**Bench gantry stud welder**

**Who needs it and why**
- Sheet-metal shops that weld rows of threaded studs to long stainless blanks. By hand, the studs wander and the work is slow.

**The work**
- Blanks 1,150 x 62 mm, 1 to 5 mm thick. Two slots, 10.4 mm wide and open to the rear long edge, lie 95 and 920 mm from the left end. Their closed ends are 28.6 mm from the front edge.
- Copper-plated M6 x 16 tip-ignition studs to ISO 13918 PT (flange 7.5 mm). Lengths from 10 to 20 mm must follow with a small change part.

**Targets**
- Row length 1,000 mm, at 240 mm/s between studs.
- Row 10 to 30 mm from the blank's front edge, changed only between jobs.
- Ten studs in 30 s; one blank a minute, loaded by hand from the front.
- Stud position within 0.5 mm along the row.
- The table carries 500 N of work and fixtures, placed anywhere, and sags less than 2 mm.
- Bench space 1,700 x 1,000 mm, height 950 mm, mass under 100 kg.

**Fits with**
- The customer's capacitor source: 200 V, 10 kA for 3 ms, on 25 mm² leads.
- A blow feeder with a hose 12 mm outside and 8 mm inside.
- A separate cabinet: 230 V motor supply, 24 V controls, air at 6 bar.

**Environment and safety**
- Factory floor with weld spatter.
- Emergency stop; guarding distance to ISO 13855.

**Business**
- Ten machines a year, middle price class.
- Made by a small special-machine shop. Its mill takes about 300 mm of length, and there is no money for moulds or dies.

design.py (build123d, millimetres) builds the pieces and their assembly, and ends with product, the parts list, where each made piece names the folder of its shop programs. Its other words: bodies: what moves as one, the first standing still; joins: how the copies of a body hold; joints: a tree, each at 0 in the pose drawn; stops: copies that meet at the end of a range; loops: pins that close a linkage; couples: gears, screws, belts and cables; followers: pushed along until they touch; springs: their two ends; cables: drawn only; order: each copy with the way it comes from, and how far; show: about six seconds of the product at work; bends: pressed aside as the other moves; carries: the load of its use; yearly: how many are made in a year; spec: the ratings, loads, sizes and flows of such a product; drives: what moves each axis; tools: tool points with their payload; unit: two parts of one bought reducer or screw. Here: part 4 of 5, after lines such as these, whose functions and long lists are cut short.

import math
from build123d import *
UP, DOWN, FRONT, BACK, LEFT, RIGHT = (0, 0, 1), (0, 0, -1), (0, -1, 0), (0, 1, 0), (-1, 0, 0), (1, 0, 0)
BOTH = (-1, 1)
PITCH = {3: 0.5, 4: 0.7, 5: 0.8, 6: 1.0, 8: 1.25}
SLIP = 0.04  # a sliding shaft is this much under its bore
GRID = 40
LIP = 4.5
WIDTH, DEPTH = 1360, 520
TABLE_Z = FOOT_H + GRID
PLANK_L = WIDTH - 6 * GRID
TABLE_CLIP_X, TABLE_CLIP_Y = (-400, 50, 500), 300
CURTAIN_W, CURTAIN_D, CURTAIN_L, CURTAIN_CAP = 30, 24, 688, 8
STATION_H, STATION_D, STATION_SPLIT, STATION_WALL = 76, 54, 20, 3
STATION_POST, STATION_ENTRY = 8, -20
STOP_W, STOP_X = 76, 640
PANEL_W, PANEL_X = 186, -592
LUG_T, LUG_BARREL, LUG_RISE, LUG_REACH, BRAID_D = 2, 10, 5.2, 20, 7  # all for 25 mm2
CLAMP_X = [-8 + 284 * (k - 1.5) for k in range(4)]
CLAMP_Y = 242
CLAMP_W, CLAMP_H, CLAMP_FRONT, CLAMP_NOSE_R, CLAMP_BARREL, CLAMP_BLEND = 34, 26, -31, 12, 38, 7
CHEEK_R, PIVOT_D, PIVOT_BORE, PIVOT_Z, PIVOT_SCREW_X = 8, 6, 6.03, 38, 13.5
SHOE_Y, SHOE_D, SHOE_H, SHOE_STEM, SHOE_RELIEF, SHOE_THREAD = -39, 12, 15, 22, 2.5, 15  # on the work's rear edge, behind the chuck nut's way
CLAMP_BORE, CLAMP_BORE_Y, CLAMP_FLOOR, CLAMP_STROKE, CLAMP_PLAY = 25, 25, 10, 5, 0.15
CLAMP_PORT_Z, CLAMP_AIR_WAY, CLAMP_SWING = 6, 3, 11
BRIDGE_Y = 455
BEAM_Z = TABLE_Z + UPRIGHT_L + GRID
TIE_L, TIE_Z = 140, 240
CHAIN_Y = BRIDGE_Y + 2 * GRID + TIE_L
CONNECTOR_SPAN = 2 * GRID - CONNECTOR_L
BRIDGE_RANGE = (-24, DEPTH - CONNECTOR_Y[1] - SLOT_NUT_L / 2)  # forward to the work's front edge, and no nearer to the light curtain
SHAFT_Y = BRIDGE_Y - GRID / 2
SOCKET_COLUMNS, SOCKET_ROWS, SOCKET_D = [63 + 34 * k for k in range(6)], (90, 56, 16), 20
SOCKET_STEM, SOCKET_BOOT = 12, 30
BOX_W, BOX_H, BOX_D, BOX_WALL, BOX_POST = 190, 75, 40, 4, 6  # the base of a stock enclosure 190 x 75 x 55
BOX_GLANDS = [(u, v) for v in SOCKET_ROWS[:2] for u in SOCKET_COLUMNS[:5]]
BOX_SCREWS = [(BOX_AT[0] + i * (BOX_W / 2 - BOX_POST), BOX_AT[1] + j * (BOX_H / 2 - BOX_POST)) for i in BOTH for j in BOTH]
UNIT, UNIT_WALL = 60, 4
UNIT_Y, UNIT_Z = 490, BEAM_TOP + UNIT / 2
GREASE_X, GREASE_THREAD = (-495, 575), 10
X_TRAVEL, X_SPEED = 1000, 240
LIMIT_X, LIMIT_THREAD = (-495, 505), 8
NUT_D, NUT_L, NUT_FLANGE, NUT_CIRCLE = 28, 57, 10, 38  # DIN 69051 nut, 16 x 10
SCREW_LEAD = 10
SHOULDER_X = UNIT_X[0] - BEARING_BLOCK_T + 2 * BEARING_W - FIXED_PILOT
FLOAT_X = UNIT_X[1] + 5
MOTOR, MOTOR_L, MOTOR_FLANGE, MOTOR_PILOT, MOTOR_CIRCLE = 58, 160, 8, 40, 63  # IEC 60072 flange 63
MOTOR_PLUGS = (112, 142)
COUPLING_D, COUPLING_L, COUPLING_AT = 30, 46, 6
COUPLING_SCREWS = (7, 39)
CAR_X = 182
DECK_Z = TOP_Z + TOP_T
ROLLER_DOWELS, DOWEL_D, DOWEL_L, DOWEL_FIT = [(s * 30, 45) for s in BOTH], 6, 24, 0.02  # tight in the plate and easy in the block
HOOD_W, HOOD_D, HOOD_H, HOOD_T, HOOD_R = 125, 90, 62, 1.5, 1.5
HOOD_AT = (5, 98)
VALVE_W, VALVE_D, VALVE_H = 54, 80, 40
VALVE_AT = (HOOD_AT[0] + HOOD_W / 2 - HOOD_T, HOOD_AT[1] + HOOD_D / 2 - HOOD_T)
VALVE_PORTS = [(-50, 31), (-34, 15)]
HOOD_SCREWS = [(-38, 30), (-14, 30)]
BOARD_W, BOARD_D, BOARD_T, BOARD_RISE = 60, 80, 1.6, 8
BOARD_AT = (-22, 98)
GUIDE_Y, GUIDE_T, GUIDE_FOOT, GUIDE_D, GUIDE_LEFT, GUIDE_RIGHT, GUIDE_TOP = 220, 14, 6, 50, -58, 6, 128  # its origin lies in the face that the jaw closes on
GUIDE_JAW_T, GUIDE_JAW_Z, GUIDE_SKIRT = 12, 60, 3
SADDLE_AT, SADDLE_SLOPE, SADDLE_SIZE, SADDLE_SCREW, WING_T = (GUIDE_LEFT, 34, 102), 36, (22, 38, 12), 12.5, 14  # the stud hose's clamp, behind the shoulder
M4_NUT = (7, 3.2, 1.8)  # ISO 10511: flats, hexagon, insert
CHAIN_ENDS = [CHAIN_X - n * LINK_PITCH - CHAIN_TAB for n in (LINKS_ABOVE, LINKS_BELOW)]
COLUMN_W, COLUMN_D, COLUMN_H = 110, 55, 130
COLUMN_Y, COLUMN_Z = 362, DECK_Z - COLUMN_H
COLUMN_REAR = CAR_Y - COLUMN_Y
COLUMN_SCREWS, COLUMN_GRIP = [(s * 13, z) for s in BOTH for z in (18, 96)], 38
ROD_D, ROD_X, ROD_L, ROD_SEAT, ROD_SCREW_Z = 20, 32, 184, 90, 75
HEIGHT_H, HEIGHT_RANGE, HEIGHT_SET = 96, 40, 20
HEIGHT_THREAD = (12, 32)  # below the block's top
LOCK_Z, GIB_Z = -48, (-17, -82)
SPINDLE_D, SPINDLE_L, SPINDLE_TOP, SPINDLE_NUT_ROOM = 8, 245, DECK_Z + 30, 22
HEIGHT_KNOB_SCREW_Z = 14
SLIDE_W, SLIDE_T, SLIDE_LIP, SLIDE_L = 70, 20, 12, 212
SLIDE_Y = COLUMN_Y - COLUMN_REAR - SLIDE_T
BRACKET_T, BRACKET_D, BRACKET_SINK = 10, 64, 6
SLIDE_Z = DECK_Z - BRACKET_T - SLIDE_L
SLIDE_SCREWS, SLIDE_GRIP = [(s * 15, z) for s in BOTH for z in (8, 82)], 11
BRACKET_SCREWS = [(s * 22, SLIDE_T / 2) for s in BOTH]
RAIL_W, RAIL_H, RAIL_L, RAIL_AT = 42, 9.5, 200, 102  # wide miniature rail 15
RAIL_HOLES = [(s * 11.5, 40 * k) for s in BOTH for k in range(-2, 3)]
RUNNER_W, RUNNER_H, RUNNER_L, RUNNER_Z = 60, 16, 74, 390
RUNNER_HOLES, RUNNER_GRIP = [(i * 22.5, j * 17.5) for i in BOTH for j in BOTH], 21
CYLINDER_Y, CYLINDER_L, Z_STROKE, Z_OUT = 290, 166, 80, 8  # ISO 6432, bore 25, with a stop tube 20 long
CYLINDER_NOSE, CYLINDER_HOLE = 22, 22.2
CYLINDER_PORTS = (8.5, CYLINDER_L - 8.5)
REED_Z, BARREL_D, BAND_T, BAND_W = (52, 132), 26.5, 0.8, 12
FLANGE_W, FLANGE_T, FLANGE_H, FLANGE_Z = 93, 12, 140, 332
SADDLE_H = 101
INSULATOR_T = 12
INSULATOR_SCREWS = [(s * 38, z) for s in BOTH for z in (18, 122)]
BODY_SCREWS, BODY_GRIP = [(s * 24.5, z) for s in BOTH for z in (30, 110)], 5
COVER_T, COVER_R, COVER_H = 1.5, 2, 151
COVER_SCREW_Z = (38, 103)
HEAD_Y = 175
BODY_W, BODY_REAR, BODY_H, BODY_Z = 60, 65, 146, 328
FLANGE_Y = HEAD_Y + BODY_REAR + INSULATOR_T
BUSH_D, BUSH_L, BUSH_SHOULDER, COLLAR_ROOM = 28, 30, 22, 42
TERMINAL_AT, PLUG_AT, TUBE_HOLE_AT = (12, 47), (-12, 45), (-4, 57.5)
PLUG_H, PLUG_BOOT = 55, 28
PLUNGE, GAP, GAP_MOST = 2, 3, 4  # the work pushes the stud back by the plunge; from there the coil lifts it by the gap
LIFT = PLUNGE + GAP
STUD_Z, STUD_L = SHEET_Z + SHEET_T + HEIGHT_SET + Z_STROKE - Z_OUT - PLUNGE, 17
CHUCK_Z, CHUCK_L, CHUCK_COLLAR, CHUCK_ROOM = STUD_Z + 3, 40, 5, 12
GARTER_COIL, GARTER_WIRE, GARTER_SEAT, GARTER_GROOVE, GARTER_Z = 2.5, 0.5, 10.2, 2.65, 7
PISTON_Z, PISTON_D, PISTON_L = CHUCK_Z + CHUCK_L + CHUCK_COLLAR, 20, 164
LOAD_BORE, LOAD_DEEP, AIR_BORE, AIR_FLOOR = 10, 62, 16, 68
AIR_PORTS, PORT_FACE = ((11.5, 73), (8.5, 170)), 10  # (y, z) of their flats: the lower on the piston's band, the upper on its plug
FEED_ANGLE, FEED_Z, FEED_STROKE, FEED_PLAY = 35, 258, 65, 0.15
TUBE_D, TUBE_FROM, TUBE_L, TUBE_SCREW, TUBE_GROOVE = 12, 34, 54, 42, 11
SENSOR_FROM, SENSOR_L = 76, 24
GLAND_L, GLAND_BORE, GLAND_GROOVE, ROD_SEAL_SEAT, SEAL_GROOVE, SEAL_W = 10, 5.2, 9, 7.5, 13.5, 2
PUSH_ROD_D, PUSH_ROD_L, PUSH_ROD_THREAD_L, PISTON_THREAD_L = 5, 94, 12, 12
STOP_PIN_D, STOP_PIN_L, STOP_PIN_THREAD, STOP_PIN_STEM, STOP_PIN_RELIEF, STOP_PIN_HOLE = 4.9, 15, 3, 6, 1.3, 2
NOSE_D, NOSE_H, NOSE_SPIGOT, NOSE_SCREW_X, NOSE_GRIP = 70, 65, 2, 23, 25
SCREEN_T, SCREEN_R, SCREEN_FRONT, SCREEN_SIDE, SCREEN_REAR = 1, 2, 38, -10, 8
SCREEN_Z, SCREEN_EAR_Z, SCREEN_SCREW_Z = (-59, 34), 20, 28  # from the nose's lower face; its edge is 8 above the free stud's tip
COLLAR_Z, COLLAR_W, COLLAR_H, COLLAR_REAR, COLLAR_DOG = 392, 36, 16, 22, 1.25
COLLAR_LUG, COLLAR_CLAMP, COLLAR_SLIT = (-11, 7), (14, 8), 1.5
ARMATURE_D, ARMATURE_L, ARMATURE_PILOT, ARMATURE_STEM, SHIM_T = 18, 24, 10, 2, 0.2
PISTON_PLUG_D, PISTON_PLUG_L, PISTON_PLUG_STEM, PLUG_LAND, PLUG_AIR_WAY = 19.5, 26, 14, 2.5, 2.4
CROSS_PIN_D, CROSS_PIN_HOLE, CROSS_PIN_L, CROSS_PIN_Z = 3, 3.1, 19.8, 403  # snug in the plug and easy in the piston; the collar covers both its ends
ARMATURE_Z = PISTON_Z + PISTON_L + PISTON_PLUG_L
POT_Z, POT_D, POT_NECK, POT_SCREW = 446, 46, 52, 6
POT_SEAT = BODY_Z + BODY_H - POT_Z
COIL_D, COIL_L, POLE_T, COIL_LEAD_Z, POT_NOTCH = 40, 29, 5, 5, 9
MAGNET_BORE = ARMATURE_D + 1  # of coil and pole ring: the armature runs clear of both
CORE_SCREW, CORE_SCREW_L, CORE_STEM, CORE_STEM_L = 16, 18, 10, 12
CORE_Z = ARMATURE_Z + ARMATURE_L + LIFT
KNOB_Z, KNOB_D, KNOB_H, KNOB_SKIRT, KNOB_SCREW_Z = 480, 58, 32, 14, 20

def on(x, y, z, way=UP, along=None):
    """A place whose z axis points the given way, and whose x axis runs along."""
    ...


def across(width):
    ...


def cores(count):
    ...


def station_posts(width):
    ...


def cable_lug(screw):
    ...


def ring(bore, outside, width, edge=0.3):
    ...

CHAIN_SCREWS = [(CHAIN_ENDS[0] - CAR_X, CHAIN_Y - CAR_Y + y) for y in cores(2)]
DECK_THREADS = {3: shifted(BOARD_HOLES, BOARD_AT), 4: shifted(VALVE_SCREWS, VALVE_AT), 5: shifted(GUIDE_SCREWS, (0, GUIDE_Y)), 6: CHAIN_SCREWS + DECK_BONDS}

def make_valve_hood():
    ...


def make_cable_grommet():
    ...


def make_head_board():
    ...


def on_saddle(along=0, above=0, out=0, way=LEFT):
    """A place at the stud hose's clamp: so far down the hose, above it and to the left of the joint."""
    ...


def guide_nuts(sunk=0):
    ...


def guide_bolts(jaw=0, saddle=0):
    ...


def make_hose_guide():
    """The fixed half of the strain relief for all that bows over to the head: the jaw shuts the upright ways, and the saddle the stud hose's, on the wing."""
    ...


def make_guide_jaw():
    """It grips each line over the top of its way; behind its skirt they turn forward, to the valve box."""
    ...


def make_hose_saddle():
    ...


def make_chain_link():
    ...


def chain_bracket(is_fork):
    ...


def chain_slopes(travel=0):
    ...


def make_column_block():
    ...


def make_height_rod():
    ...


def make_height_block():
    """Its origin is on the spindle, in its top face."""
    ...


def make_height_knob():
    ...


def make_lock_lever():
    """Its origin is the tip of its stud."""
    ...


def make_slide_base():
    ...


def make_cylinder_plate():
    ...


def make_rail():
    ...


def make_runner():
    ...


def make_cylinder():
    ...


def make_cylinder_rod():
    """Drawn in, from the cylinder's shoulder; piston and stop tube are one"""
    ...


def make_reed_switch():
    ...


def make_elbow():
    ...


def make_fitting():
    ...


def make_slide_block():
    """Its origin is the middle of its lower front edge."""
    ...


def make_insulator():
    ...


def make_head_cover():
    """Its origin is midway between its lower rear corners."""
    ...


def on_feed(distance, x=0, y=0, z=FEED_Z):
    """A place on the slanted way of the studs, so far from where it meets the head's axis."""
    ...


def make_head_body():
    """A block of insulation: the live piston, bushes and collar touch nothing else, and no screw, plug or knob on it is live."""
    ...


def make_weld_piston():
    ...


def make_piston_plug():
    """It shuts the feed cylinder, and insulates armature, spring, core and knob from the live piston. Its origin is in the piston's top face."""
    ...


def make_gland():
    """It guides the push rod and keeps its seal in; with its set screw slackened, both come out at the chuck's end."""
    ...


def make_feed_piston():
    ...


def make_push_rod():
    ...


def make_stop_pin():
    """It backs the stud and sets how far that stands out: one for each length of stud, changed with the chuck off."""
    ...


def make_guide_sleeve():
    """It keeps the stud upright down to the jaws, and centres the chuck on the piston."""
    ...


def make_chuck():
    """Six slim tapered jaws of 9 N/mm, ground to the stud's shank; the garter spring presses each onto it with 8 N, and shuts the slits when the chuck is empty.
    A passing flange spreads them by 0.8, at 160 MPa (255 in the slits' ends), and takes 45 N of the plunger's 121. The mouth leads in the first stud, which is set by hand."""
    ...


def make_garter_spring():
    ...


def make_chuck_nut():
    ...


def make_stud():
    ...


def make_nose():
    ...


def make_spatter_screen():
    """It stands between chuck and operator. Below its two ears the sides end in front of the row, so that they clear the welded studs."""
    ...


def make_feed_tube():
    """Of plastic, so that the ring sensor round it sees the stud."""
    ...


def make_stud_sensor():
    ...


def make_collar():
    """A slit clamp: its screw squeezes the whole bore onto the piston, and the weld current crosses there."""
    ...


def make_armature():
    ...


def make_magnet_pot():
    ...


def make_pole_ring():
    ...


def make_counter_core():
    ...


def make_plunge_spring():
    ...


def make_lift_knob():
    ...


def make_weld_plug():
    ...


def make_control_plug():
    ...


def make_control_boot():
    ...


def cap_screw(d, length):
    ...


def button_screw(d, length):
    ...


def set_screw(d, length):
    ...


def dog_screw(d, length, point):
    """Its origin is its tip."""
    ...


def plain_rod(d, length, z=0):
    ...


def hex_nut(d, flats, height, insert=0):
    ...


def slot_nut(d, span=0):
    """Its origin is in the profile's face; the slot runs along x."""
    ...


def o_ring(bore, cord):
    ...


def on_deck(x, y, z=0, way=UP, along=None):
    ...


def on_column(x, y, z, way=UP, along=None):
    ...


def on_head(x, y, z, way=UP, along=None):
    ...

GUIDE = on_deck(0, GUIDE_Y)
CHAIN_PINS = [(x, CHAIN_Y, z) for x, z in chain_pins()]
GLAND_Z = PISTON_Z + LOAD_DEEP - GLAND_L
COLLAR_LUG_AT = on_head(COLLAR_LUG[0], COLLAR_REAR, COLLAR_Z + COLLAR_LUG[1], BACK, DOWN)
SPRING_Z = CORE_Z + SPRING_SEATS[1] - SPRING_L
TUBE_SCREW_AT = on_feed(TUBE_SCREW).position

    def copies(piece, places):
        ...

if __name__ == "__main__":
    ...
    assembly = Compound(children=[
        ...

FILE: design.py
        *copies(cap_screw(4, 50), [on_deck(x, y, VALVE_H) for x, y in DECK_THREADS[4]]),  # Valve screw
        on_deck(*BOARD_AT, BOARD_RISE) * make_head_board(),  # Head board
        *copies(ring(3.2, 6, BOARD_RISE, 0), [on_deck(x, y) for x, y in DECK_THREADS[3]]),  # Board spacer
        *copies(cap_screw(3, 16), [on_deck(x, y, BOARD_RISE + BOARD_T) for x, y in DECK_THREADS[3]]),  # Board screw
        on_deck(*HOOD_AT) * make_valve_hood(),  # Valve hood
        on_deck(HOOD_AT[0], HOOD_AT[1] + HOOD_D / 2) * make_cable_grommet(),  # Cable grommet
        *copies(button_screw(4, 8), [on_deck(VALVE_AT[0] + x, VALVE_AT[1] + HOOD_T, z, BACK) for x, z in HOOD_SCREWS]),  # Hood screw
        *copies(make_elbow(), [on_deck(VALVE_AT[0], VALVE_AT[1] + y, z, RIGHT) for y, z in VALVE_PORTS]),  # Valve elbow
        GUIDE * make_hose_guide(),  # Hose guide
        GUIDE * make_guide_jaw(),  # Guide jaw
        GUIDE * on_saddle() * make_hose_saddle(),  # Hose saddle
        *copies(button_screw(4, 30), [GUIDE * place for place in guide_bolts(GUIDE_JAW_T, SADDLE_SIZE[2])]),  # Guide bolt
        *copies(hex_nut(4, *M4_NUT), [GUIDE * place for place in guide_nuts(M4_NUT[1])]),  # Guide nut
        *copies(button_screw(5, 16), [on_deck(x, y, GUIDE_FOOT) for x, y in DECK_THREADS[5]]),  # Guide screw
        Location(CHAIN_PINS[0]) * chain_bracket(False),  # Fixed end
        *copies(make_chain_link(), [Location(pin, (0, -slope, 0)) for pin, slope in zip(CHAIN_PINS, chain_slopes())]),  # Chain link
        Location(CHAIN_PINS[-1], (0, 180, 0)) * chain_bracket(True),  # Moving end
        *copies(button_screw(6, 14), [on_deck(x, y, 5) for x, y in CHAIN_SCREWS]),  # Moving end screw
        *copies(button_screw(6, 16), [on(CHAIN_ENDS[1], CHAIN_Y + y, TIE_Z + GRID / 2 + 5) for y in cores(2)]),  # Fixed end screw
        *copies(slot_nut(6), [on(CHAIN_ENDS[1], CHAIN_Y + y, TIE_Z + GRID / 2) for y in cores(2)]),  # Fixed end nut

        on_column(0, 0, 0) * make_column_block(),  # Column block
        *copies(cap_screw(6, 50), [on_column(x, COLUMN_REAR - COLUMN_GRIP, z, FRONT) for x, z in COLUMN_SCREWS]),  # Column screw
        *copies(make_height_rod(), [on_column(s * ROD_X, 0, 0) for s in BOTH]),  # Height rod
        *copies(cap_screw(8, 20), [on_column(s * (COLUMN_W / 2 - 8), 0, ROD_SCREW_Z, (s, 0, 0)) for s in BOTH]),  # Rod screw
        on(CAR_X, COLUMN_Y, SPINDLE_TOP) * plain_rod(SPINDLE_D, SPINDLE_L, -SPINDLE_L),  # Spindle
        on(CAR_X, COLUMN_Y, DECK_Z) * make_height_knob(),  # Height knob
        on(CAR_X, COLUMN_Y + 12, DECK_Z + HEIGHT_KNOB_SCREW_Z, BACK) * set_screw(4, 8),  # Height knob screw
        *copies(hex_nut(8, 13, 6.8, 2.4), [on_column(0, 0, z, DOWN) for z in (-0.1, -HEIGHT_THREAD[1] - HEIGHT_RANGE)]),  # Spindle nut
        on_column(0, 0, 0) * make_height_block(),  # Height block
        on_column(ROD_X + (ROD_D - SLIP) / 2, 0, LOCK_Z, RIGHT, UP) * make_lock_lever(),  # Lock lever
        *copies(set_screw(6, 10), [on_column(ROD_X + ROD_D / 2 + 10.05, 0, z, RIGHT) for z in GIB_Z]),  # Gib screw
        on(CAR_X, SLIDE_Y, SLIDE_Z) * make_slide_base(),  # Slide base
        *copies(cap_screw(6, 20), [on(CAR_X + x, SLIDE_Y + SLIDE_T - SLIDE_GRIP, SLIDE_Z + z, FRONT) for x, z in SLIDE_SCREWS]),  # Slide screw
        on(CAR_X, SLIDE_Y, SLIDE_Z + RAIL_AT, FRONT) * make_rail(),  # Rail
        *copies(cap_screw(4, 12), [on(CAR_X + x, SLIDE_Y - 5, SLIDE_Z + RAIL_AT + z, FRONT) for x, z in RAIL_HOLES]),  # Rail screw
        on(CAR_X, SLIDE_Y, SLIDE_Z + SLIDE_L) * make_cylinder_plate(),  # Cylinder plate
        *copies(cap_screw(6, 16), [on(CAR_X + x, SLIDE_Y + y, DECK_Z - BRACKET_SINK) for x, y in BRACKET_SCREWS]),  # Cylinder plate screw
        on(CAR_X, CYLINDER_Y, DECK_Z) * make_cylinder(),  # Cylinder
        on(CAR_X, CYLINDER_Y, DECK_Z - BRACKET_T, DOWN) * hex_nut(CYLINDER_NOSE, 27, 8),  # Cylinder nut
        *copies(make_reed_switch(), [on(CAR_X, CYLINDER_Y, DECK_Z + z, UP, BACK) for z in REED_Z]),  # Reed switch
        *copies(ring(BARREL_D - 0.02, BARREL_D + 2 * BAND_T, BAND_W, 0), [on(CAR_X, CYLINDER_Y, DECK_Z + z - BAND_W / 2) for z in REED_Z]),  # Reed band
        *copies(make_elbow(), [on(CAR_X - 15, CYLINDER_Y, DECK_Z + z, LEFT, UP) for z in CYLINDER_PORTS]),  # Throttle

        on(CAR_X, CYLINDER_Y, DECK_Z - Z_OUT) * make_cylinder_rod(),  # Cylinder rod
        on(CAR_X, CYLINDER_Y, FLANGE_Z + SADDLE_H) * hex_nut(10, 16, 5),  # Rod nut
        on(CAR_X, SLIDE_Y, RUNNER_Z, FRONT) * make_runner(),  # Runner
        on(CAR_X, FLANGE_Y, FLANGE_Z) * make_slide_block(),  # Slide block
        *copies(cap_screw(4, 25), [on(CAR_X + x, SLIDE_Y - RUNNER_H - RUNNER_GRIP, RUNNER_Z + z, FRONT) for x, z in RUNNER_HOLES]),  # Runner screw
        on(CAR_X, FLANGE_Y, FLANGE_Z) * make_insulator(),  # Insulator
        *copies(cap_screw(5, 20), [on(CAR_X + x, FLANGE_Y - INSULATOR_T, FLANGE_Z + z, FRONT) for x, z in INSULATOR_SCREWS]),  # Insulator screw
        *copies(cap_screw(5, 16), [on_head(x, BODY_REAR + BODY_GRIP, FLANGE_Z + z, BACK) for x, z in BODY_SCREWS]),  # Body screw
        on(CAR_X, FLANGE_Y + FLANGE_T, BODY_Z) * make_head_cover(),  # Head cover
        *copies(button_screw(4, 8), [on(CAR_X + s * (FLANGE_W / 2 + COVER_T), FLANGE_Y + FLANGE_T / 2, FLANGE_Z + z, (s, 0, 0)) for s in BOTH for z in COVER_SCREW_Z]),  # Cover screw
        on_head(0, 0, BODY_Z) * make_head_body(),  # Head body
        *copies(ring(PISTON_D + SLIP, BUSH_D + 0.02, BUSH_L, 0.8), [on_head(0, 0, BODY_Z + NOSE_SPIGOT + k * BUSH_L) for k in (1, 0)]),  # Ball bush
        on_head(0, 0, BODY_Z - NOSE_H) * make_nose(),  # Nose
        *copies(cap_screw(5, 35), [on_head(s * NOSE_SCREW_X, 0, BODY_Z - NOSE_GRIP, DOWN) for s in BOTH]),  # Nose screw
        on_head(0, 0, BODY_Z - NOSE_H) * make_spatter_screen(),  # Spatter screen
        *copies(button_screw(4, 8), [on_head(s * (NOSE_D / 2 + SCREEN_T), 0, BODY_Z - NOSE_H + SCREEN_SCREW_Z, (s, 0, 0)) for s in BOTH]),  # Screen screw
        on_feed(TUBE_FROM, CAR_X, HEAD_Y) * make_feed_tube(),  # Feed tube
        on_head(-TUBE_GROOVE / 2 - 10, TUBE_SCREW_AT.Y, TUBE_SCREW_AT.Z, LEFT) * set_screw(4, 10),  # Tube screw
        on_feed(SENSOR_FROM, CAR_X, HEAD_Y) * make_stud_sensor(),  # Stud sensor
        on_head(0, 0, POT_Z) * make_magnet_pot(),  # Magnet pot
        *copies(dog_screw(5, 10, 2.5), [on_head(s * ((POT_D - SLIP) / 2 - 2.5), 0, BODY_Z + BODY_H - POT_SCREW, (s, 0, 0)) for s in BOTH]),  # Pot screw

        on_head(0, 0, POT_Z - POLE_T) * make_pole_ring(),  # Pole ring
        on_head(0, 0, POT_Z) * ring(MAGNET_BORE, COIL_D - 0.1, COIL_L),  # Lift coil
        on_head(0, 0, BODY_Z + BODY_H + 9.8) * o_ring(48.5, 2),  # Friction ring
        on_head(*TERMINAL_AT, BODY_Z + BODY_H) * make_weld_plug(),  # Weld plug
        on_head(*PLUG_AT, BODY_Z + BODY_H) * make_control_plug(),  # Control plug
        on_head(*PLUG_AT, BODY_Z + BODY_H + PLUG_H) * make_control_boot(),  # Control boot
        on_head(0, 0, CORE_Z) * make_counter_core(),  # Counter core
        on_head(0, 0, KNOB_Z) * make_lift_knob(),  # Lift knob
        on_head(-(CORE_STEM - SLIP) / 2 - 10, 0, KNOB_Z + KNOB_SCREW_Z, LEFT) * set_screw(5, 10),  # Lift knob screw
        on_head(0, 0, SPRING_Z) * make_plunge_spring(),  # Plunge spring
        on_head(0, 0, PISTON_Z) * make_weld_piston(),  # Weld piston
        on_head(0, 0, PISTON_Z + PISTON_L) * make_piston_plug(),  # Piston plug
        on_head(-CROSS_PIN_L / 2, 0, CROSS_PIN_Z, RIGHT) * plain_rod(CROSS_PIN_D, CROSS_PIN_L),  # Cross pin
        on_head(0, 0, ARMATURE_Z) * make_armature(),  # Armature
        on_head(0, 0, SPRING_Z) * cap_screw(4, 16),  # Armature screw
        on_head(0, 0, PISTON_Z + PISTON_L - PISTON_PLUG_STEM + PLUG_LAND + SEAL_W / 2) * o_ring(13.25, 1.5),  # Armature seal
        on_head(0, 0, ARMATURE_Z + ARMATURE_L - SHIM_T) * ring(12, ARMATURE_D, SHIM_T, 0),  # Residual shim
        on_head(0, 0, COLLAR_Z) * make_collar(),  # Collar
        on_head(0, PISTON_D / 2 - COLLAR_DOG, CROSS_PIN_Z, BACK) * dog_screw(5, 6, COLLAR_DOG),  # Collar screw
        on_head(COLLAR_CLAMP[0], COLLAR_REAR, COLLAR_Z + COLLAR_CLAMP[1], BACK) * cap_screw(4, 30),  # Collar clamp screw
        COLLAR_LUG_AT * cable_lug(6),  # Collar lug
        COLLAR_LUG_AT * on(0, 0, LUG_T) * button_screw(6, 12),  # Collar lug screw
        *copies(make_fitting(), [on_head(0, y, PISTON_Z + z, BACK) for y, z in AIR_PORTS]),  # Piston fitting
        on_head(0, 0, GLAND_Z) * make_gland(),  # Gland
        on_head(-GLAND_GROOVE / 2 - 5, 0, GLAND_Z + GLAND_L / 2, LEFT) * set_screw(4, 5),  # Gland screw
        on_head(0, 0, PISTON_Z + LOAD_DEEP + SEAL_W / 2) * o_ring(4.8, 1.5),  # Rod seal
        on_head(0, 0, PISTON_Z) * make_guide_sleeve(),  # Guide sleeve
        on_head(0, 0, CHUCK_Z) * make_chuck(),  # Chuck
        on_head(0, 0, CHUCK_Z + GARTER_Z) * make_garter_spring(),  # Garter spring
        on_head(0, 0, CHUCK_Z + CHUCK_L) * make_chuck_nut(),  # Chuck nut
        on_head(0, 0, STUD_Z) * make_stud(),  # Stud
        on_head(0, 0, PISTON_Z + AIR_FLOOR) * make_feed_piston(),  # Feed piston
        on_head(0, 0, PISTON_Z + AIR_FLOOR + 12) * o_ring(13.25, 1.5),  # Feed seal
        on_head(0, 0, STUD_Z + STUD_L + STOP_PIN_L) * make_push_rod(),  # Push rod
        on_head(0, 0, STUD_Z + STUD_L) * make_stop_pin(),  # Stop pin
    ])


# ---- Product

COPIES = {
    2: ["Connector bar", "Side member", "Cable gland", "Post", "Post cap", "Curtain housing", "Curtain window", "Curtain optics", "Curtain plug", "Push button", "Locating pin",
        "Pin nut", "Earth post", "Earth screw", "Earth nut", "Bridge stop", "Bridge stop screw", "Upright", "Beam cap", "Tie", "Chain beam cap", "Shaft support", "Guide shaft",
        "Curtain socket", "Hose union", "Motor gland", "Clamp valve screw", "Clamp valve nut", "Sealing lip", "Fixed inner ring", "Roller sleeve", "Eccentric sleeve", "Flag screw",
        "Fixed outer ring", "Coupling screw", "Motor plug", "Grease plug", "Limit switch", "Roller block", "Valve screw", "Hood screw", "Valve elbow", "Guide screw",
        "Moving end screw", "Fixed end screw", "Fixed end nut", "Height rod", "Rod screw", "Spindle nut", "Gib screw", "Cylinder plate screw", "Reed switch", "Reed band", "Throttle",
        "Ball bush", "Nose screw", "Pot screw", "Piston fitting", "Bonding nut", "Bundle clip", "Screen screw"],
    3: ["Table plank", "Top screw", "Fin screw", "Socket plate screw", "Socket plate nut", "Weld socket"],
    4: ["Post screw", "Post nut", "Bezel", "Label frame", "Label", "Station screw", "Strip screw", "Strip nut", "Clamp body", "Clamp piston", "Clamp seal", "Clamp spring",
        "Clamp lever", "Clamp pivot", "Clamp shoe", "Shoe nut", "Lever lug", "Lever lug screw", "Spring pad", "Clamp fitting", "Connector", "Connector screw", "Box screw",
        "Beam screw", "Tie screw", "Axis screw", "Axis nut", "Bearing block screw", "End block screw", "Flange screw", "Housing screw", "Motor screw",
        "Track roller", "Roller block dowel", "Roller screw", "Wiper cover", "Wiper screw", "Board spacer", "Board screw", "Column screw", "Slide screw", "Runner screw",
        "Insulator screw", "Body screw", "Cover screw", "End plate", "End washer", "End screw", "Pivot screw", "Guide bolt", "Guide nut"],
    6: ["Foot", "Foot washer", "Foot screw", "Foot nut", "Curtain spacer", "Curtain screw", "Curtain nut", "Earth lug", "Roller block screw"],
    8: ["Lid screw", "Clamp washer", "Clamp screw", "Clamp nut", "Clamp lug", "Clamp lug screw", "Pivot bush", "Shaft screw", "Cable clip"],
    9: ["Toothed washer", "Bonding terminal", "Spring washer", "Bonding screw"],
    10: ["Rail screw", "Support screw", "Box gland"],
    14: ["Socket nut"],
    16: ["Table screw", "Chain link"],
    18: ["Support nut"],
}
COUNT = {name: count for count, names in COPIES.items() for name in names}


def every(*names):
    return [f"{name}-{k + 1}" for name in names for k in range(COUNT.get(name, 1))]


def some(name, *numbers):
    return [f"{name}-{k}" for k in numbers]


def put(what, way, travel=60, **more):
    names = what if isinstance(what, list) else [what] if what[0] == "@" or what[-1].isdigit() else every(what)
    return {"put": names, "from": way, "travel": travel, **more}


def put_halves(name, first, second, travel=60):
    """The first half of the copies comes from one side, and the rest from the other."""
    names = every(name)
    return [put(names[: len(names) // 2], first, travel), put(names[len(names) // 2 :], second, travel)]


def group(name, first, *steps):
    return {"group": name, "steps": [{"put": first}, *steps]}


def thread(d, pitch, start, end, male=False):
    start, end = [(0, 0, p) if isinstance(p, (int, float)) else p for p in (start, end)]
    return {"male": male, "d": d, "pitch": pitch, "from": start, "to": end}


def station_threads(width):
    return [thread(12, 1.5, (0, STATION_ENTRY, 0), (0, STATION_ENTRY, STATION_WALL)), *[thread(4, 0.7, (x, y, STATION_SPLIT), (x, y, 7)) for x, y in station_posts(width)]]


def bought(name, material, finish, grams, *threads):
    return {"bought": name, "material": material, "finish": finish, "grams": grams, **({"threads": list(threads)} if threads else {})}


MADE = {
    ("aluminium 6063-T6", "aluminium"): ["Front member", "Table plank", "Side member", "Post", "Upright", "Beam", "Tie", "Chain beam", "Shaft support", "Axis profile"],
    ("aluminium 6061-T6", "aluminium"): ["Clamp body", "Clamp lever", "Coupling housing", "Nut housing", "Carriage plate", "Roller block", "Top plate", "Column block",
                                         "Height block", "Height knob", "Slide base", "Cylinder plate", "Slide block", "Curtain spacer"],
    ("aluminium 6061-T6", "black anodised"): ["Bearing block", "End block", "Socket plate"],
    ("aluminium 5052-H32", "#d6d7dc paint"): ["Valve hood"],
    ("steel DC01", "#d92c0a paint"): ["Head cover"],
    ("acetal (POM)", "black plastic"): ["Foot", "End plate", "Wiper cover", "Nose", "Feed tube", "Lift knob", "Piston plug", "Clamp piston", "Spring pad"],
    ("phenolic laminate", "#6b3d22 plastic"): ["Underlay", "Insulator"],
    ("phenolic laminate", "#8f928c plastic"): ["Head body"],
    ("brass C360", "brass"): ["Stop strip", "Collar", "Gland", "Feed piston"],
    ("brass C360", "nickel"): ["Earth post", "Clamp shoe"],
    ("phosphor bronze", "bronze"): ["Chuck"],
    ("stainless steel 303", "stainless steel"): ["Locating pin", "Push rod", "Stop pin", "Guide sleeve"],
    ("stainless steel 304", "stainless steel"): ["Fin shim", "Spatter screen"],
    ("hardened shaft steel", "ground steel"): ["Guide shaft"],
    ("steel C45", "ground steel"): ["Height rod", "Weld piston"],
    ("free-cutting steel 11SMnPb30", "blackened steel"): ["Roller sleeve", "Eccentric sleeve", "Reference flag", "Chuck nut", "Armature", "Magnet pot", "Pole ring", "Counter core"],
    ("spring steel", "bright steel"): ["Clamp spring", "Plunge spring"],
    ("rubber NBR", "black rubber"): ["Sealing lip"],
    ("PA12", "black plastic"): ["Hose guide", "Guide jaw", "Hose saddle"],
    ("FR4", "green"): ["Head board"],
}

STANDARD = {
    "ISO7380 M8x20": ["Table screw", "Beam screw", "Tie screw", "Station screw"], "ISO7380 M8x18": ["Panel screw", "End screw"], "ISO7380 M8x16": ["Post screw"],
    "ISO4762 M6x110": ["Curtain screw"], "ISO7380 M6x16": ["Fixed end screw"], "ISO7380 M6x14": ["Moving end screw", "Bonding screw"], "ISO7380 M4x12": ["Support screw"],
    "ISO7380 M5x20": ["Wiper screw"], "ISO7380 M5x16": ["Guide screw"], "ISO7380 M4x30": ["Guide bolt"], "ISO10511 M4": ["Guide nut"], "ISO7380 M6x12": ["Lever lug screw", "Clamp lug screw", "Collar lug screw"], "ISO7380 M4x8": ["Hood screw", "Cover screw", "Screen screw"],
    "ISO4762 M8x40": ["Roller screw"], "ISO4762 M8x30": ["Foot screw", "Earth screw"], "ISO4762 M8x20": ["Rod screw"],
    "ISO4762 M6x50": ["Roller block screw", "Column screw"], "ISO4762 M6x30": ["Connector screw"], "ISO4762 M6x20": ["Slide screw", "Clamp screw"], "ISO4032 M6": ["Shoe nut"], "ISO7089 M6": ["Clamp washer"],
    "ISO4762 M6x16": ["Socket plate screw", "Axis screw", "Cylinder plate screw"],
    "ISO4762 M5x50": ["Housing screw"], "ISO4762 M5x35": ["Nose screw"], "ISO4762 M5x30": ["Bearing block screw"], "ISO4762 M5x25": ["End block screw"],
    "ISO4762 M5x20": ["Flange screw", "Motor screw", "Insulator screw"], "ISO4762 M5x16": ["Top screw", "Body screw"],
    "ISO4762 M4x50": ["Valve screw"], "ISO4762 M4x40": ["Lid screw"], "ISO4762 M4x30": ["Clamp valve screw", "Collar clamp screw"], "ISO4762 M4x25": ["Runner screw"], "ISO4762 M4x20": ["Shaft screw"],
    "ISO4762 M4x16": ["Fin screw", "Armature screw"], "ISO4762 M4x12": ["Rail screw", "Box screw"], "ISO4762 M3x16": ["Board screw"], "ISO10642 M4x16": ["Strip screw", "Flag screw"],
    "ISO4026 M6x10": ["Bridge stop screw"], "ISO4026 M5x10": ["Coupling screw", "Lift knob screw"],
    "ISO4026 M4x12": ["Reference screw"], "ISO4026 M4x10": ["Tube screw"], "ISO4026 M4x8": ["Height knob screw"], "ISO4026 M4x5": ["Pivot screw", "Gland screw"],
    "GLAND M12": ["Cable gland", "Box gland"], "GLAND M16": ["Motor gland"], "ISO7040 M8": ["Spindle nut"], "ISO4035 M10x1.25": ["Rod nut"], f"ROD M8x{SPINDLE_L}": ["Spindle"],
    f"ISO2338 {PIVOT_D}x{CLAMP_W}": ["Clamp pivot"], f"ISO2338 {DOWEL_D}x{DOWEL_L}": ["Roller block dowel"], "BEARING 6000": ["Floating inner ring", "Floating outer ring"],
    "ORING 21.3x2": ["Clamp seal"], "ORING 48.5x2": ["Friction ring"], "ORING 4.8x1.5": ["Rod seal"], "ORING 13.25x1.5": ["Feed seal", "Armature seal"],
}

SLOT_NUTS = {
    8: ["Foot nut", "Post nut", "Panel nut", "Earth nut"],
    6: ["Curtain nut", "Pin nut", "Clamp nut", "Bridge stop", "Socket plate nut", "Axis nut", "Fixed end nut", "Bonding nut"],
    4: ["Strip nut", "Support nut", "Clamp valve nut"],
}

CURTAIN = "safety light curtain, type 4, 650 high, 66 beams, resolution 14 mm, 24 V 5 W"
STOP_LID = "emergency stop button, 2 NC, 24 V, in its yellow lid"
PANEL_LID = "lid with two push buttons, key switch and selector switch, 24 V"
BALL_SCREW = "ball screw and nut 16 x 10, thread 1214 long, 10.8 kN"
ANGULAR = "angular contact ball bearing 7001-2RS, 12 x 28 x 8"
SERVO = "AC servo motor, 58 mm flange, 230 V 220 W, 0.7 N m, with absolute encoder"
RAIL = "profile rail and carriage miniature 15 wide, long, 200 long, 8.9 kN"
CYLINDER = "air cylinder ISO 6432, bore 25, stroke 80, with stop tube, cushioned, 295 N at 6 bar"
REED = "cylinder reed switch 24 V with band clip"
CHAIN = "energy chain, pitch 56, 16 links, with end brackets and strain relief"
CONTROL_PLUG = "circular socket and plug with boot, 5 poles, keyed, 12 A"
SOCKET_THREAD = thread(SOCKET_D, 1.5, 0, -SOCKET_STEM, True)
SOCKET_KINDS = {"Motor socket": "3 poles and earth, 250 V 8 A", "Encoder socket": "12 poles, 30 V 1 A", "Sensor socket": "5 poles, 60 V 2 A", "Control socket": "9 poles, 60 V 10 A",
                "Curtain socket": "6 poles, 60 V 2 A", "Stop socket": "10 poles, 60 V 2 A", "Valve socket": "3 poles, 60 V 2 A"}
ELBOW_THREAD = thread(9.73, 0.907, 0, -5, True)
FITTING = bought("mini push-in fitting M5 for 4 mm air tube", "brass", "nickel", 3, thread(5, 0.8, 0, -3.5, True))
LARGE_WASHER = bought("large or penny washer ISO7093 M8, 24 x 2, zinc steel", "mild steel", "zinc steel", 6.2)
SMALL_LUG = bought("short tube cable lug 25 mm2, M6", "copper", "tin", 10)

pieces = {name: {"folder": name.lower().replace(" ", "_"), "material": material, "finish": finish} for (material, finish), names in MADE.items() for name in names}
pieces |= {name: {"bought": standard} | ({"finish": "zinc steel"} if standard[:7] in ("ISO7380", "ISO4762", "ISO1064") else {}) for standard, names in STANDARD.items() for name in names}
pieces |= {name: bought(f"T-slot nut for profile, slot 8, M{d}, steel", "mild steel", "zinc steel", 13, thread(d, PITCH[d], 1.2 - LIP, -LIP - 6.4)) for d, names in SLOT_NUTS.items() for name in names}
pieces |= {name: bought(f"circular panel socket, M20 thread, keyed, coding {n}, {kind}", "brass", "nickel", 45, SOCKET_THREAD) for n, (name, kind) in enumerate(SOCKET_KINDS.items(), 1)}
pieces |= {
    "Foot washer": LARGE_WASHER, "End washer": LARGE_WASHER,
    "Collar screw": bought("set screw with dog point ISO 4028 M5 x 6", "steel, 45H", "blackened steel", 0.6, thread(5, 0.8, COLLAR_DOG, 6, True)),
    "Cross pin": bought("needle roller DIN 5402 3 x 19.8", "bearing steel", "ground steel", 1.1),
    "Pivot bush": bought("flanged plastic plain bush 6 x 8 x 8, insulating", "PA6-GF30", "grey plastic", 0.4),
    "Pot screw": bought("set screw with dog point ISO 4028 M5 x 10", "steel, 45H", "blackened steel", 0.9, thread(5, 0.8, 2.5, 10, True)),
    "Gib screw": bought("brass-tipped set screw M6 x 10", "steel, 45H", "blackened steel", 1.4, thread(6, 1, 0, -10, True)),
    "Cylinder nut": bought("mounting nut M22 x 1.5 for a round cylinder", "mild steel", "zinc steel", 17, thread(CYLINDER_NOSE, 1.5, 0, 8)),
    "Socket nut": bought("lock nut M20 x 1.5", "brass", "nickel", 7, thread(20, 1.5, 0, 4)),
    "Bearing shim": bought("shim ring 20 x 28 x 0.5, steel, DIN 988", "mild steel", "bright steel", 1.2),
    "Toothed washer": bought("serrated lock washer DIN 6798 A 6.4", "spring steel", "zinc steel", 0.4),
    "Spring washer": bought("spring washer DIN 127 B 6, pressed flat", "spring steel", "zinc steel", 0.9),
    "Bonding terminal": bought("insulated crimp ring for 4 mm2 wire, M6", "copper", "tin", 2),
    "Cable clip": bought("quarter-turn cable clip for slot 8, 22 x 9", "PA6", "black plastic", 2),
    "Bundle clip": bought("quarter-turn cable clip for slot 8, 58 x 14", "PA6", "black plastic", 3.5),
    "Post cap": bought("profile end cap 80 x 40", "PA6-GF30", "black plastic", 10),
    "Chain beam cap": bought("profile end cap 80 x 40", "PA6-GF30", "black plastic", 10),
    "Beam cap": bought("profile end cap 80 x 80", "PA6-GF30", "black plastic", 20),
    "Connector": bought("universal connector for slot-8 profile", "zinc", "zinc steel", 20),
    "Connector bar": bought("T-slot bar for profile, slot 8, two M6, 86 long", "mild steel", "zinc steel", 56, *[thread(6, 1, (x, 0, 1.2 - LIP), (x, 0, -LIP - 6.4)) for x in across(CONNECTOR_SPAN)]),
    "Curtain housing": bought(CURTAIN, "aluminium", "#e3d80f paint", 520),
    "Curtain window": bought(CURTAIN, "PC", "#e4e4ea plastic", 25),
    "Curtain optics": bought(CURTAIN, "PC", "black plastic", 25, thread(12, 1, -CURTAIN_CAP - 8, -CURTAIN_CAP - 18, True)),
    "Curtain plug": bought("M12 cable plug, 5 poles, A-coded", "brass", "nickel", 14, thread(12, 1, 0, -9)),
    "Stop base": bought("surface box base for one 22 mm button", "PC", "black plastic", 65, *station_threads(STOP_W)),
    "Stop lid": bought(STOP_LID, "PC", "#e6c90a plastic", 60),
    "Stop switch": bought(STOP_LID, "PA6", "#d8b90a plastic", 30),
    "Mushroom": bought(STOP_LID, "PA6", "#c42a28 plastic", 25),
    "Panel base": bought("surface box base for four 22 mm buttons", "PC", "black plastic", 120, *station_threads(PANEL_W)),
    "Panel lid": bought(PANEL_LID, "PC", "#cfd1d2 plastic", 110),
    "Bezel": bought(PANEL_LID, "PA6", "chrome", 25),
    "Push button": bought(PANEL_LID, "PC", "#1f6b3a plastic", 3),
    "Key": bought(PANEL_LID, "brass", "#b59a78 paint", 20),
    "Selector": bought(PANEL_LID, "PA6", "black plastic", 5),
    "Label frame": bought(PANEL_LID, "PA6", "black plastic", 1),
    "Label": bought(PANEL_LID, "aluminium", "aluminium", 1),
    "Workpiece": bought("stainless steel blank 1150 x 62 x 2, the customer's work", "stainless steel 304", "stainless steel", 1115) | {"prop": True},
    "Stud": bought("tip-ignition stud 6 x 16, copper plated", "mild steel", "copper", 3.7) | {"prop": True},
    "Garter spring": bought("garter spring ring, coil 2.5, wire 0.5, free bore 8.5, pulls 9 N on its seat of 10.2", "stainless spring steel 301", "stainless steel", 0.7),
    "Earth lug": bought("short tube cable lug 25 mm2, M8", "copper", "tin", 11),
    "Lever lug": SMALL_LUG, "Clamp lug": SMALL_LUG, "Collar lug": SMALL_LUG,
    "Clamp fitting": FITTING, "Piston fitting": FITTING,
    "Weld socket": bought("insulated weld cable panel socket 25 mm2, M20 thread, with a boot over its terminal", "brass", "black rubber", 75, SOCKET_THREAD),
    "Socket box": bought("terminal box base 190 x 75, die-cast, with ten M12 entries", "aluminium A380", "black paint", 340,
                         *[thread(4, 0.7, (x, y, 0), (x, y, 9)) for x, y in BOX_SCREWS], *[thread(12, 1.5, (x, y, BOX_D), (x, y, BOX_D - BOX_WALL)) for x, y in BOX_GLANDS]),
    "Hose union": bought("push-in bulkhead union M20 for 6 mm air tube, 10 bar", "brass", "nickel", 40, SOCKET_THREAD),
    "Stud union": bought("push-in bulkhead union M20 for 12 mm hose, full bore", "brass", "nickel", 40, SOCKET_THREAD),
    "Clamp valve": bought("solenoid valve 3/2, bistable, four outlets, 24 V 1 W", "aluminium", "black plastic", 110),
    "Reference switch": bought("inductive slot sensor, range 2 mm, PNP, 24 V", "zinc", "nickel", 25, thread(4, 0.7, 0, -9.5)),
    "Limit switch": bought("inductive sensor M8 with lock nut, range 4 mm, PNP NC, 24 V", "brass", "nickel", 14, thread(LIMIT_THREAD, 1, -UNIT_WALL, 0, True)),
    "Grease plug": bought("blanking plug M10 x 1", "PA6", "black plastic", 0.5, thread(GREASE_THREAD, 1, -UNIT_WALL, 0, True)),
    "Buffer": bought("rubber buffer sleeve 28 x 21 x 64, 85 Shore A", "rubber NBR", "black rubber", 21),
    "End buffer": bought("rubber buffer sleeve 34 x 21 x 64, 85 Shore A", "rubber NBR", "black rubber", 44),
    "Ball screw": bought(BALL_SCREW, "bearing steel", "bright steel", 1800, thread(16, SCREW_LEAD, 0, FLOAT_X - SHOULDER_X, True), thread(12, 1, -27, -15, True)),
    "Ball nut": bought(BALL_SCREW, "bearing steel", "grey steel", 241, thread(16, SCREW_LEAD, 0, NUT_L)),
    "Fixed inner ring": bought(ANGULAR, "bearing steel", "ground steel", 8),
    "Fixed outer ring": bought(ANGULAR, "bearing steel", "ground steel", 14),
    "Shaft nut": bought("self-locking bearing nut M12 x 1", "steel C45", "blackened steel", 12, thread(12, 1, 0, 8)),
    "Circlip": bought("shaft circlip DIN 471 10 x 1, groove 9.6 x 1.1", "spring steel", "blackened steel", 0.4) | {"flexible": True},
    "Coupling": bought("bellows coupling 30 x 46, bores 9 and 10, 4.5 N m", "aluminium", "aluminium", 60, *[thread(5, 0.8, (0, COUPLING_D / 2, z), (0, 5, z)) for z in COUPLING_SCREWS]),
    "Motor": bought(SERVO, "aluminium and laminated steel", "black paint", 1450, *[thread(17, 1, (0, -MOTOR / 2 - 16, -z), (0, -MOTOR / 2 - 26, -z), True) for z in MOTOR_PLUGS]),
    "Motor shaft": bought(SERVO, "steel C45", "ground steel", 25),
    "Motor plug": bought("M17 cable plug, keyed", "zinc", "black plastic", 45, thread(17, 1, 0, 11)),
    "Track roller": bought("profiled track roller bearing 12 x 35, sealed, for a 12 mm shaft", "bearing steel", "ground steel", 70),
    "Valve terminal": bought("valve terminal, two 5/2 solenoid valves 24 V 1 W, with pilot check valve", "aluminium", "aluminium", 420,
                             *[thread(9.73, 0.907, (0, y, z), (-8, y, z)) for y, z in VALVE_PORTS], *[thread(4, 0.7, (x, 0, z), (x, -9, z)) for x, z in HOOD_SCREWS]),
    "Valve elbow": bought("push-in elbow G1/8, 6 mm tube, swivelling", "PBT", "black plastic", 9, ELBOW_THREAD),
    "Throttle": bought("one-way throttle elbow G1/8, 6 mm tube, swivelling", "brass", "nickel", 20, ELBOW_THREAD),
    "Board spacer": bought("nylon spacer 3.2 x 6 x 8", "PA6", "white plastic", 0.2),
    "Chain link": bought(CHAIN, "PA6-GF30", "black plastic", 60),
    "Fixed end": bought(CHAIN, "PA6-GF30", "black plastic", 40),
    "Moving end": bought(CHAIN, "PA6-GF30", "black plastic", 40),
    "Lock lever": bought("adjustable clamping lever M6 x 16, lever 45 mm, brass tip", "zinc", "black plastic", 37, thread(6, 1, 0, 16, True)),
    "Rail": bought(RAIL, "bearing steel", "blackened steel", 570),
    "Runner": bought(RAIL, "bearing steel", "ground steel", 215, *[thread(4, 0.7, (x, y, RUNNER_H), (x, y, RUNNER_H - 5.5)) for x, y in RUNNER_HOLES]),
    "Cylinder": bought(CYLINDER, "stainless steel 304 and aluminium", "stainless steel", 213, thread(CYLINDER_NOSE, 1.5, 0, -22, True), *[thread(9.73, 0.907, (-15, 0, z), (-8, 0, z)) for z in CYLINDER_PORTS]),
    "Cylinder rod": bought(CYLINDER, "stainless steel", "chrome", 137, thread(10, 1.25, -28, -50, True)),
    "Reed switch": bought(REED, "PA6", "black plastic", 5),
    "Reed band": bought(REED, "PA6", "black plastic", 1) | {"flexible": True},
    "Ball bush": bought("compact linear ball bush 20 x 28 x 30, sealed", "bearing steel", "bright steel", 33),
    "Stud sensor": bought("inductive ring sensor 24 V with hose clip, bore 12", "PBT", "black plastic", 12),
    "Lift coil": bought("potted solenoid coil 40 x 19 x 29, 24 V 3 ohm, 520 turns, 5% duty, with thermal cut-out", "copper", "copper", 170),
    "Residual shim": bought("shim ring DIN 988 12 x 18 x 0.2, brass", "brass", "brass", 0.2),
    "Cable grommet": bought("split cable entry grommet for a 54 x 44 cut-out, four ways", "rubber EPDM", "black rubber", 15),
    "Weld plug": bought("insulated weld cable panel socket and plug 25 mm2 with rubber boot", "brass", "#3c3f45 plastic", 90, thread(12, 1, 0, -16, True)),
    "Control plug": bought(CONTROL_PLUG, "brass", "brass", 45, thread(12, 1, 0, -12, True)),
    "Control boot": bought(CONTROL_PLUG, "PVC", "black rubber", 3),
}
pieces["Weld piston"]["threads"] = [thread(PISTON_D, 1.5, 0, PISTON_THREAD_L, True)]
pieces["Clamp shoe"]["threads"] = [thread(6, PITCH[6], SHOE_H + SHOE_RELIEF, SHOE_H + SHOE_STEM, True)]
pieces["Height block"]["threads"] = [thread(8, PITCH[8], -HEIGHT_THREAD[0], -HEIGHT_THREAD[1])]
pieces["Height knob"]["threads"] = [thread(SPINDLE_D, PITCH[SPINDLE_D], 0, 22)]
pieces["Chuck nut"]["threads"] = [thread(PISTON_D, 1.5, 17, 2.5)]
pieces["Magnet pot"]["threads"] = [thread(CORE_SCREW, 1, COIL_L, POT_SEAT + 14)]
pieces["Counter core"]["threads"] = [thread(CORE_SCREW, 1, 13, 13 + CORE_SCREW_L, True)]
pieces["Feed piston"]["threads"] = [thread(PUSH_ROD_D, 0.8, 0, 11.5)]
pieces["Push rod"]["threads"] = [thread(PUSH_ROD_D, 0.8, PUSH_ROD_L - PUSH_ROD_THREAD_L, PUSH_ROD_L, True), thread(STOP_PIN_THREAD, 0.5, 0, STOP_PIN_STEM + 1)]
pieces["Stop pin"]["threads"] = [thread(STOP_PIN_THREAD, 0.5, STOP_PIN_L + STOP_PIN_RELIEF, STOP_PIN_L + STOP_PIN_STEM, True)]

CLAMPS = range(1, len(CLAMP_X) + 1)
BOND = ("Toothed washer", "Bonding terminal", "Spring washer", "Bonding screw")
BULKHEADS = (*SOCKET_KINDS, "Weld socket", "Stud union", "Hose union")


def bonds(*numbers):
    return [copy for name in BOND for copy in some(name, *numbers)]


bodies = {
    "base": [],
    "bridge": every("Upright", "Connector", "Connector screw", "Connector bar", "Beam", "Beam screw", "Beam cap", "Tie", "Tie screw", "Chain beam", "Chain beam cap", "Shaft support", "Guide shaft",
                    "Shaft screw", "Support nut", "Socket plate", "Socket plate screw", "Socket plate nut", *BULKHEADS, "Motor gland", "Socket box", "Box gland", "Box screw", "Clamp valve", "Clamp valve screw",
                    "Clamp valve nut", "Reference switch", "Reference screw", "Axis profile", "Axis screw", "Axis nut", "Sealing lip", "Bearing block", "Bearing block screw", "End block",
                    "End block screw", "Buffer", "Fixed outer ring", "Floating outer ring", "Coupling housing", "Housing screw", "Motor", "Motor screw", "Motor plug", "Grease plug", "Limit switch",
                    "Fixed end", "Fixed end screw", "Fixed end nut", "Support screw", "Socket nut", "End buffer", "Bearing shim", "Bundle clip")
              + every("Cable clip")[len(TABLE_CLIP_X) :] + ["Bonding nut-2"] + bonds(2, 3, 4, 5, 6),
    "ball screw": every("Ball screw", "Fixed inner ring", "Shaft nut", "Floating inner ring", "Circlip", "Coupling", "Coupling screw", "Motor shaft"),
    "carriage": every("Ball nut", "Nut housing", "Flange screw", "Carriage plate", "Roller block", "Roller block screw", "Track roller", "Roller sleeve", "Roller screw", "Wiper cover", "Wiper screw",
                      "Top plate", "Top screw", "Fin screw", "Valve terminal", "Valve screw", "Head board", "Board spacer", "Board screw", "Valve hood", "Cable grommet", "Hood screw", "Valve elbow", "Hose guide",
                      "Guide screw", "Guide jaw", "Hose saddle", "Guide bolt", "Guide nut", "Moving end", "Moving end screw", "Column block", "Column screw", "Height rod", "Rod screw",
                      "Fin shim", "Roller block dowel", "Eccentric sleeve", "Reference flag", "Flag screw") + bonds(7, 8),
    "spindle": every("Spindle", "Height knob", "Height knob screw", "Spindle nut"),
    "slide": every("Height block", "Gib screw", "Slide base", "Slide screw", "Rail", "Rail screw", "Cylinder plate", "Cylinder plate screw", "Cylinder", "Cylinder nut", "Reed switch", "Reed band", "Throttle"),
    "lock": every("Lock lever"),
    "head": every("Cylinder rod", "Rod nut", "Runner", "Slide block", "Runner screw", "Insulator", "Insulator screw", "Body screw", "Head cover", "Cover screw", "Head body", "Ball bush", "Nose",
                  "Nose screw", "Spatter screen", "Screen screw", "Feed tube", "Tube screw", "Stud sensor", "Magnet pot", "Pot screw", "Pole ring", "Lift coil", "Friction ring", "Weld plug", "Control plug", "Control boot",
                  "Plunge spring") + bonds(9),
    "core": every("Counter core", "Lift knob", "Lift knob screw"),
    "piston": every("Weld piston", "Armature", "Armature seal", "Residual shim", "Collar", "Collar screw", "Collar lug", "Collar lug screw", "Piston fitting", "Gland", "Rod seal",
                    "Piston plug", "Cross pin", "Armature screw", "Collar clamp screw", "Gland screw",
                    "Guide sleeve", "Chuck", "Garter spring", "Chuck nut", "Stud"),  # the jaws grip the stud until it is welded and the head pulls off it
    "plunger": every("Feed piston", "Feed seal", "Push rod", "Stop pin"),
    **{f"link {k + 1}": [name] for k, name in enumerate(every("Chain link"))},
    **{f"clamp piston {n}": [f"Clamp piston-{n}", f"Clamp seal-{n}"] for n in CLAMPS},
    **{f"clamp lever {n}": [f"{name}-{n}" for name in ("Clamp lever", "Clamp shoe", "Shoe nut", "Lever lug", "Lever lug screw", "Spring pad")] + some("Pivot bush", n, n + len(CLAMPS)) for n in CLAMPS},
}


def joint(name, kind, parent, child, at, axis, span=None, **more):
    return {"name": name, "type": kind, "on": parent, "moves": child, "at": at, "axis": axis, **({"range": span} if span else {}), **more}


X_RANGE = [s * X_TRAVEL / 2 - CAR_X for s in BOTH]
Z_RANGE = [Z_OUT - Z_STROKE, Z_OUT]
SETTING_RANGE = [-360 * LIFT, 360 * (GAP_MOST - GAP)]
joints = [
    # The bridge has no drive: it is pushed along the side members' slots to suit the fixture, and clamped by its four connectors.
    joint("y", "slide", "base", "bridge", (0, BRIDGE_Y, TABLE_Z), BACK, BRIDGE_RANGE, holds_by=["Connector bar-1", "Side member-1"]),
    joint("x", "slide", "bridge", "carriage", (CAR_X, SHAFT_Y, BEAM_Z), RIGHT, X_RANGE),
    joint("x screw", "hinge", "bridge", "ball screw", (SHOULDER_X, UNIT_Y, UNIT_Z), RIGHT),
    joint("height", "slide", "carriage", "slide", (CAR_X, COLUMN_Y, COLUMN_Z), UP, [-HEIGHT_RANGE, 0]),
    joint("height spindle", "hinge", "carriage", "spindle", (CAR_X, COLUMN_Y, DECK_Z), UP, [0, 360 * HEIGHT_RANGE / PITCH[8]], after={"lock": 90}, holds_by=["Lock lever-1", "Height rod-2"]),
    joint("lock", "screw", "slide", "lock", (CAR_X + COLUMN_W / 2, COLUMN_Y, COLUMN_Z + LOCK_Z), RIGHT, [0, 14 * 360], pitch=PITCH[6], comes_out=True),
    joint("z", "slide", "slide", "head", (CAR_X, CYLINDER_Y, RUNNER_Z), UP, Z_RANGE),
    joint("lift setting", "screw", "head", "core", (CAR_X, HEAD_Y, KNOB_Z), UP, SETTING_RANGE, pitch=1, holds_by=["Friction ring-1", "Lift knob-1"]),
    joint("lift", "slide", "head", "piston", (CAR_X, HEAD_Y, COLLAR_Z), UP, [0, LIFT]),
    joint("feed", "slide", "piston", "plunger", (CAR_X, HEAD_Y, GLAND_Z), UP, [0, FEED_STROKE]),
    *[joint(f"clamp piston {n}", "slide", "base", f"clamp piston {n}", (x, CLAMP_Y + CLAMP_BORE_Y, TABLE_Z + CLAMP_H), UP, [-CLAMP_STROKE, 0]) for n, x in zip(CLAMPS, CLAMP_X)],
    *[joint(f"clamp {n}", "hinge", "base", f"clamp lever {n}", (x, CLAMP_Y, TABLE_Z + PIVOT_Z), LEFT, [0, CLAMP_SWING]) for n, x in zip(CLAMPS, CLAMP_X)],
    *[joint(f"chain {k + 1}", "hinge", f"link {k}" if k else "bridge", f"link {k + 1}", CHAIN_PINS[k], FRONT, [a - b - 0.5, a - b + 32], limp=True)
      for k, (a, b) in enumerate(zip([0] + chain_slopes(), chain_slopes()))],
]

stops = [
    {"joint": name, "at": at, "between": pair}
    for name, span, *pairs in [
        ("y", BRIDGE_RANGE, ["Connector bar-1", "Bridge stop-1"], ["Connector bar-1", "End plate-3"]),
        ("x", X_RANGE, ["Ball nut-1", "Buffer-1"], ["Nut housing-1", "End buffer-1"]),
        ("height", [-HEIGHT_RANGE, 0], ["Height block-1", "Spindle nut-2"], ["Height block-1", "Column block-1"]),
        ("lock", [0], ["Lock lever-1", "Height rod-2"]),
        ("z", Z_RANGE, ["Cylinder rod-1", "Cylinder-1"], ["Cylinder rod-1", "Cylinder-1"]),
        ("lift setting", SETTING_RANGE, ["Counter core-1", "Residual shim-1"], ["Counter core-1", "Magnet pot-1"]),
        ("lift", [0, LIFT], ["Collar-1", "Head body-1"], ["Residual shim-1", "Counter core-1"]),
        ("feed", [0, FEED_STROKE], ["Feed piston-1", "Weld piston-1"], ["Feed piston-1", "Piston plug-1"]),
        # A piston always bears on its lever, and what ends its rise is the shoe on the work
        *[(f"clamp piston {n}", [-CLAMP_STROKE, 0], [f"Clamp piston-{n}", f"Clamp body-{n}"], [f"Clamp piston-{n}", f"Clamp lever-{n}"]) for n in CLAMPS],
        *[(f"clamp {n}", [0], [f"Clamp shoe-{n}", "Workpiece-1"]) for n in CLAMPS],
    ]
    for at, pair in zip(span, pairs)
]


def upright_steps(n):
    pair = (2 * n - 1, 2 * n)
    return [
        group(f"tie {n}", some("Tie", n), put(f"Tie screw-{pair[0]}", FRONT), put(f"Tie screw-{pair[1]}", BACK), *[put(["Bonding nut-2", "Socket plate nut-3"], FRONT, TIE_L)] * (n == 1)),
        *[group(f"connector {k}", some("Connector", k), put(f"Connector screw-{k}", UP)) for k in pair],
        group(f"upright {n}", some("Upright", n), put(f"@tie {n}", UP, 120), put(f"@connector {pair[0]}", FRONT), put(f"@connector {pair[1]}", BACK),
              put(f"Connector bar-{n}", DOWN), put(some("Beam screw", *pair), UP), *[put(some("Socket plate nut", 1, 2), UP, 230)] * (n == 1)),
    ]


def roller_block_steps(n):
    pair = (2 * n - 1, 2 * n)
    ends = list(zip(pair, (LEFT, RIGHT) if n == 1 else (RIGHT, LEFT)))
    return group(f"roller block {n}", some("Roller block", n), put(some("Track roller", *pair), BACK), put("Roller sleeve" if n == 1 else "Eccentric sleeve", BACK), put(some("Roller screw", *pair), BACK),
                 *[put(f"{name}-{k}", way) for name in ("Wiper cover", "Wiper screw") for k, way in ends])


def clamp_steps(n):
    return [
        group(f"clamp piston {n}", some("Clamp piston", n), put(f"Clamp seal-{n}", DOWN)),
        group(f"shoe {n}", some("Clamp shoe", n), put(f"Shoe nut-{n}", UP)),
        group(f"lever {n}", some("Clamp lever", n), put(f"Pivot bush-{n}", LEFT), put(f"Pivot bush-{n + len(CLAMPS)}", RIGHT), put(f"Spring pad-{n}", DOWN),
              put(f"@shoe {n}", DOWN), put(f"Lever lug-{n}", UP), put(f"Lever lug screw-{n}", UP)),
        put(f"@clamp piston {n}", UP),
        put(f"@lever {n}", UP),
    ]


def bond_steps(way, *numbers):
    return [put(some(name, *numbers), way) for name in BOND]


order = [
    # Base. Slot nuts and cable clips also roll or twist into their slots from the front, at any time
    {"put": every("Front member")},
    *[put(name, BACK) for name in every("Table plank")],
    *put_halves("Table screw", LEFT, RIGHT),
    put(every("Strip nut", "Pin nut", "Clamp nut", "Earth nut", "Panel nut") + some("Foot nut", 1, 2) + some("Cable clip", 1, 2, 3), RIGHT, PLANK_L),
    put("Side member", BACK, DEPTH + 10),
    put(every("Post nut", "Bridge stop") + some("Foot nut", 3, 4, 5, 6) + some("Bonding nut", 1), FRONT, DEPTH),
    put("Bridge stop screw", UP),
    put("Foot", DOWN), put("Foot washer", DOWN), put("Foot screw", DOWN, 80),
    *put_halves("Post screw", LEFT, RIGHT),
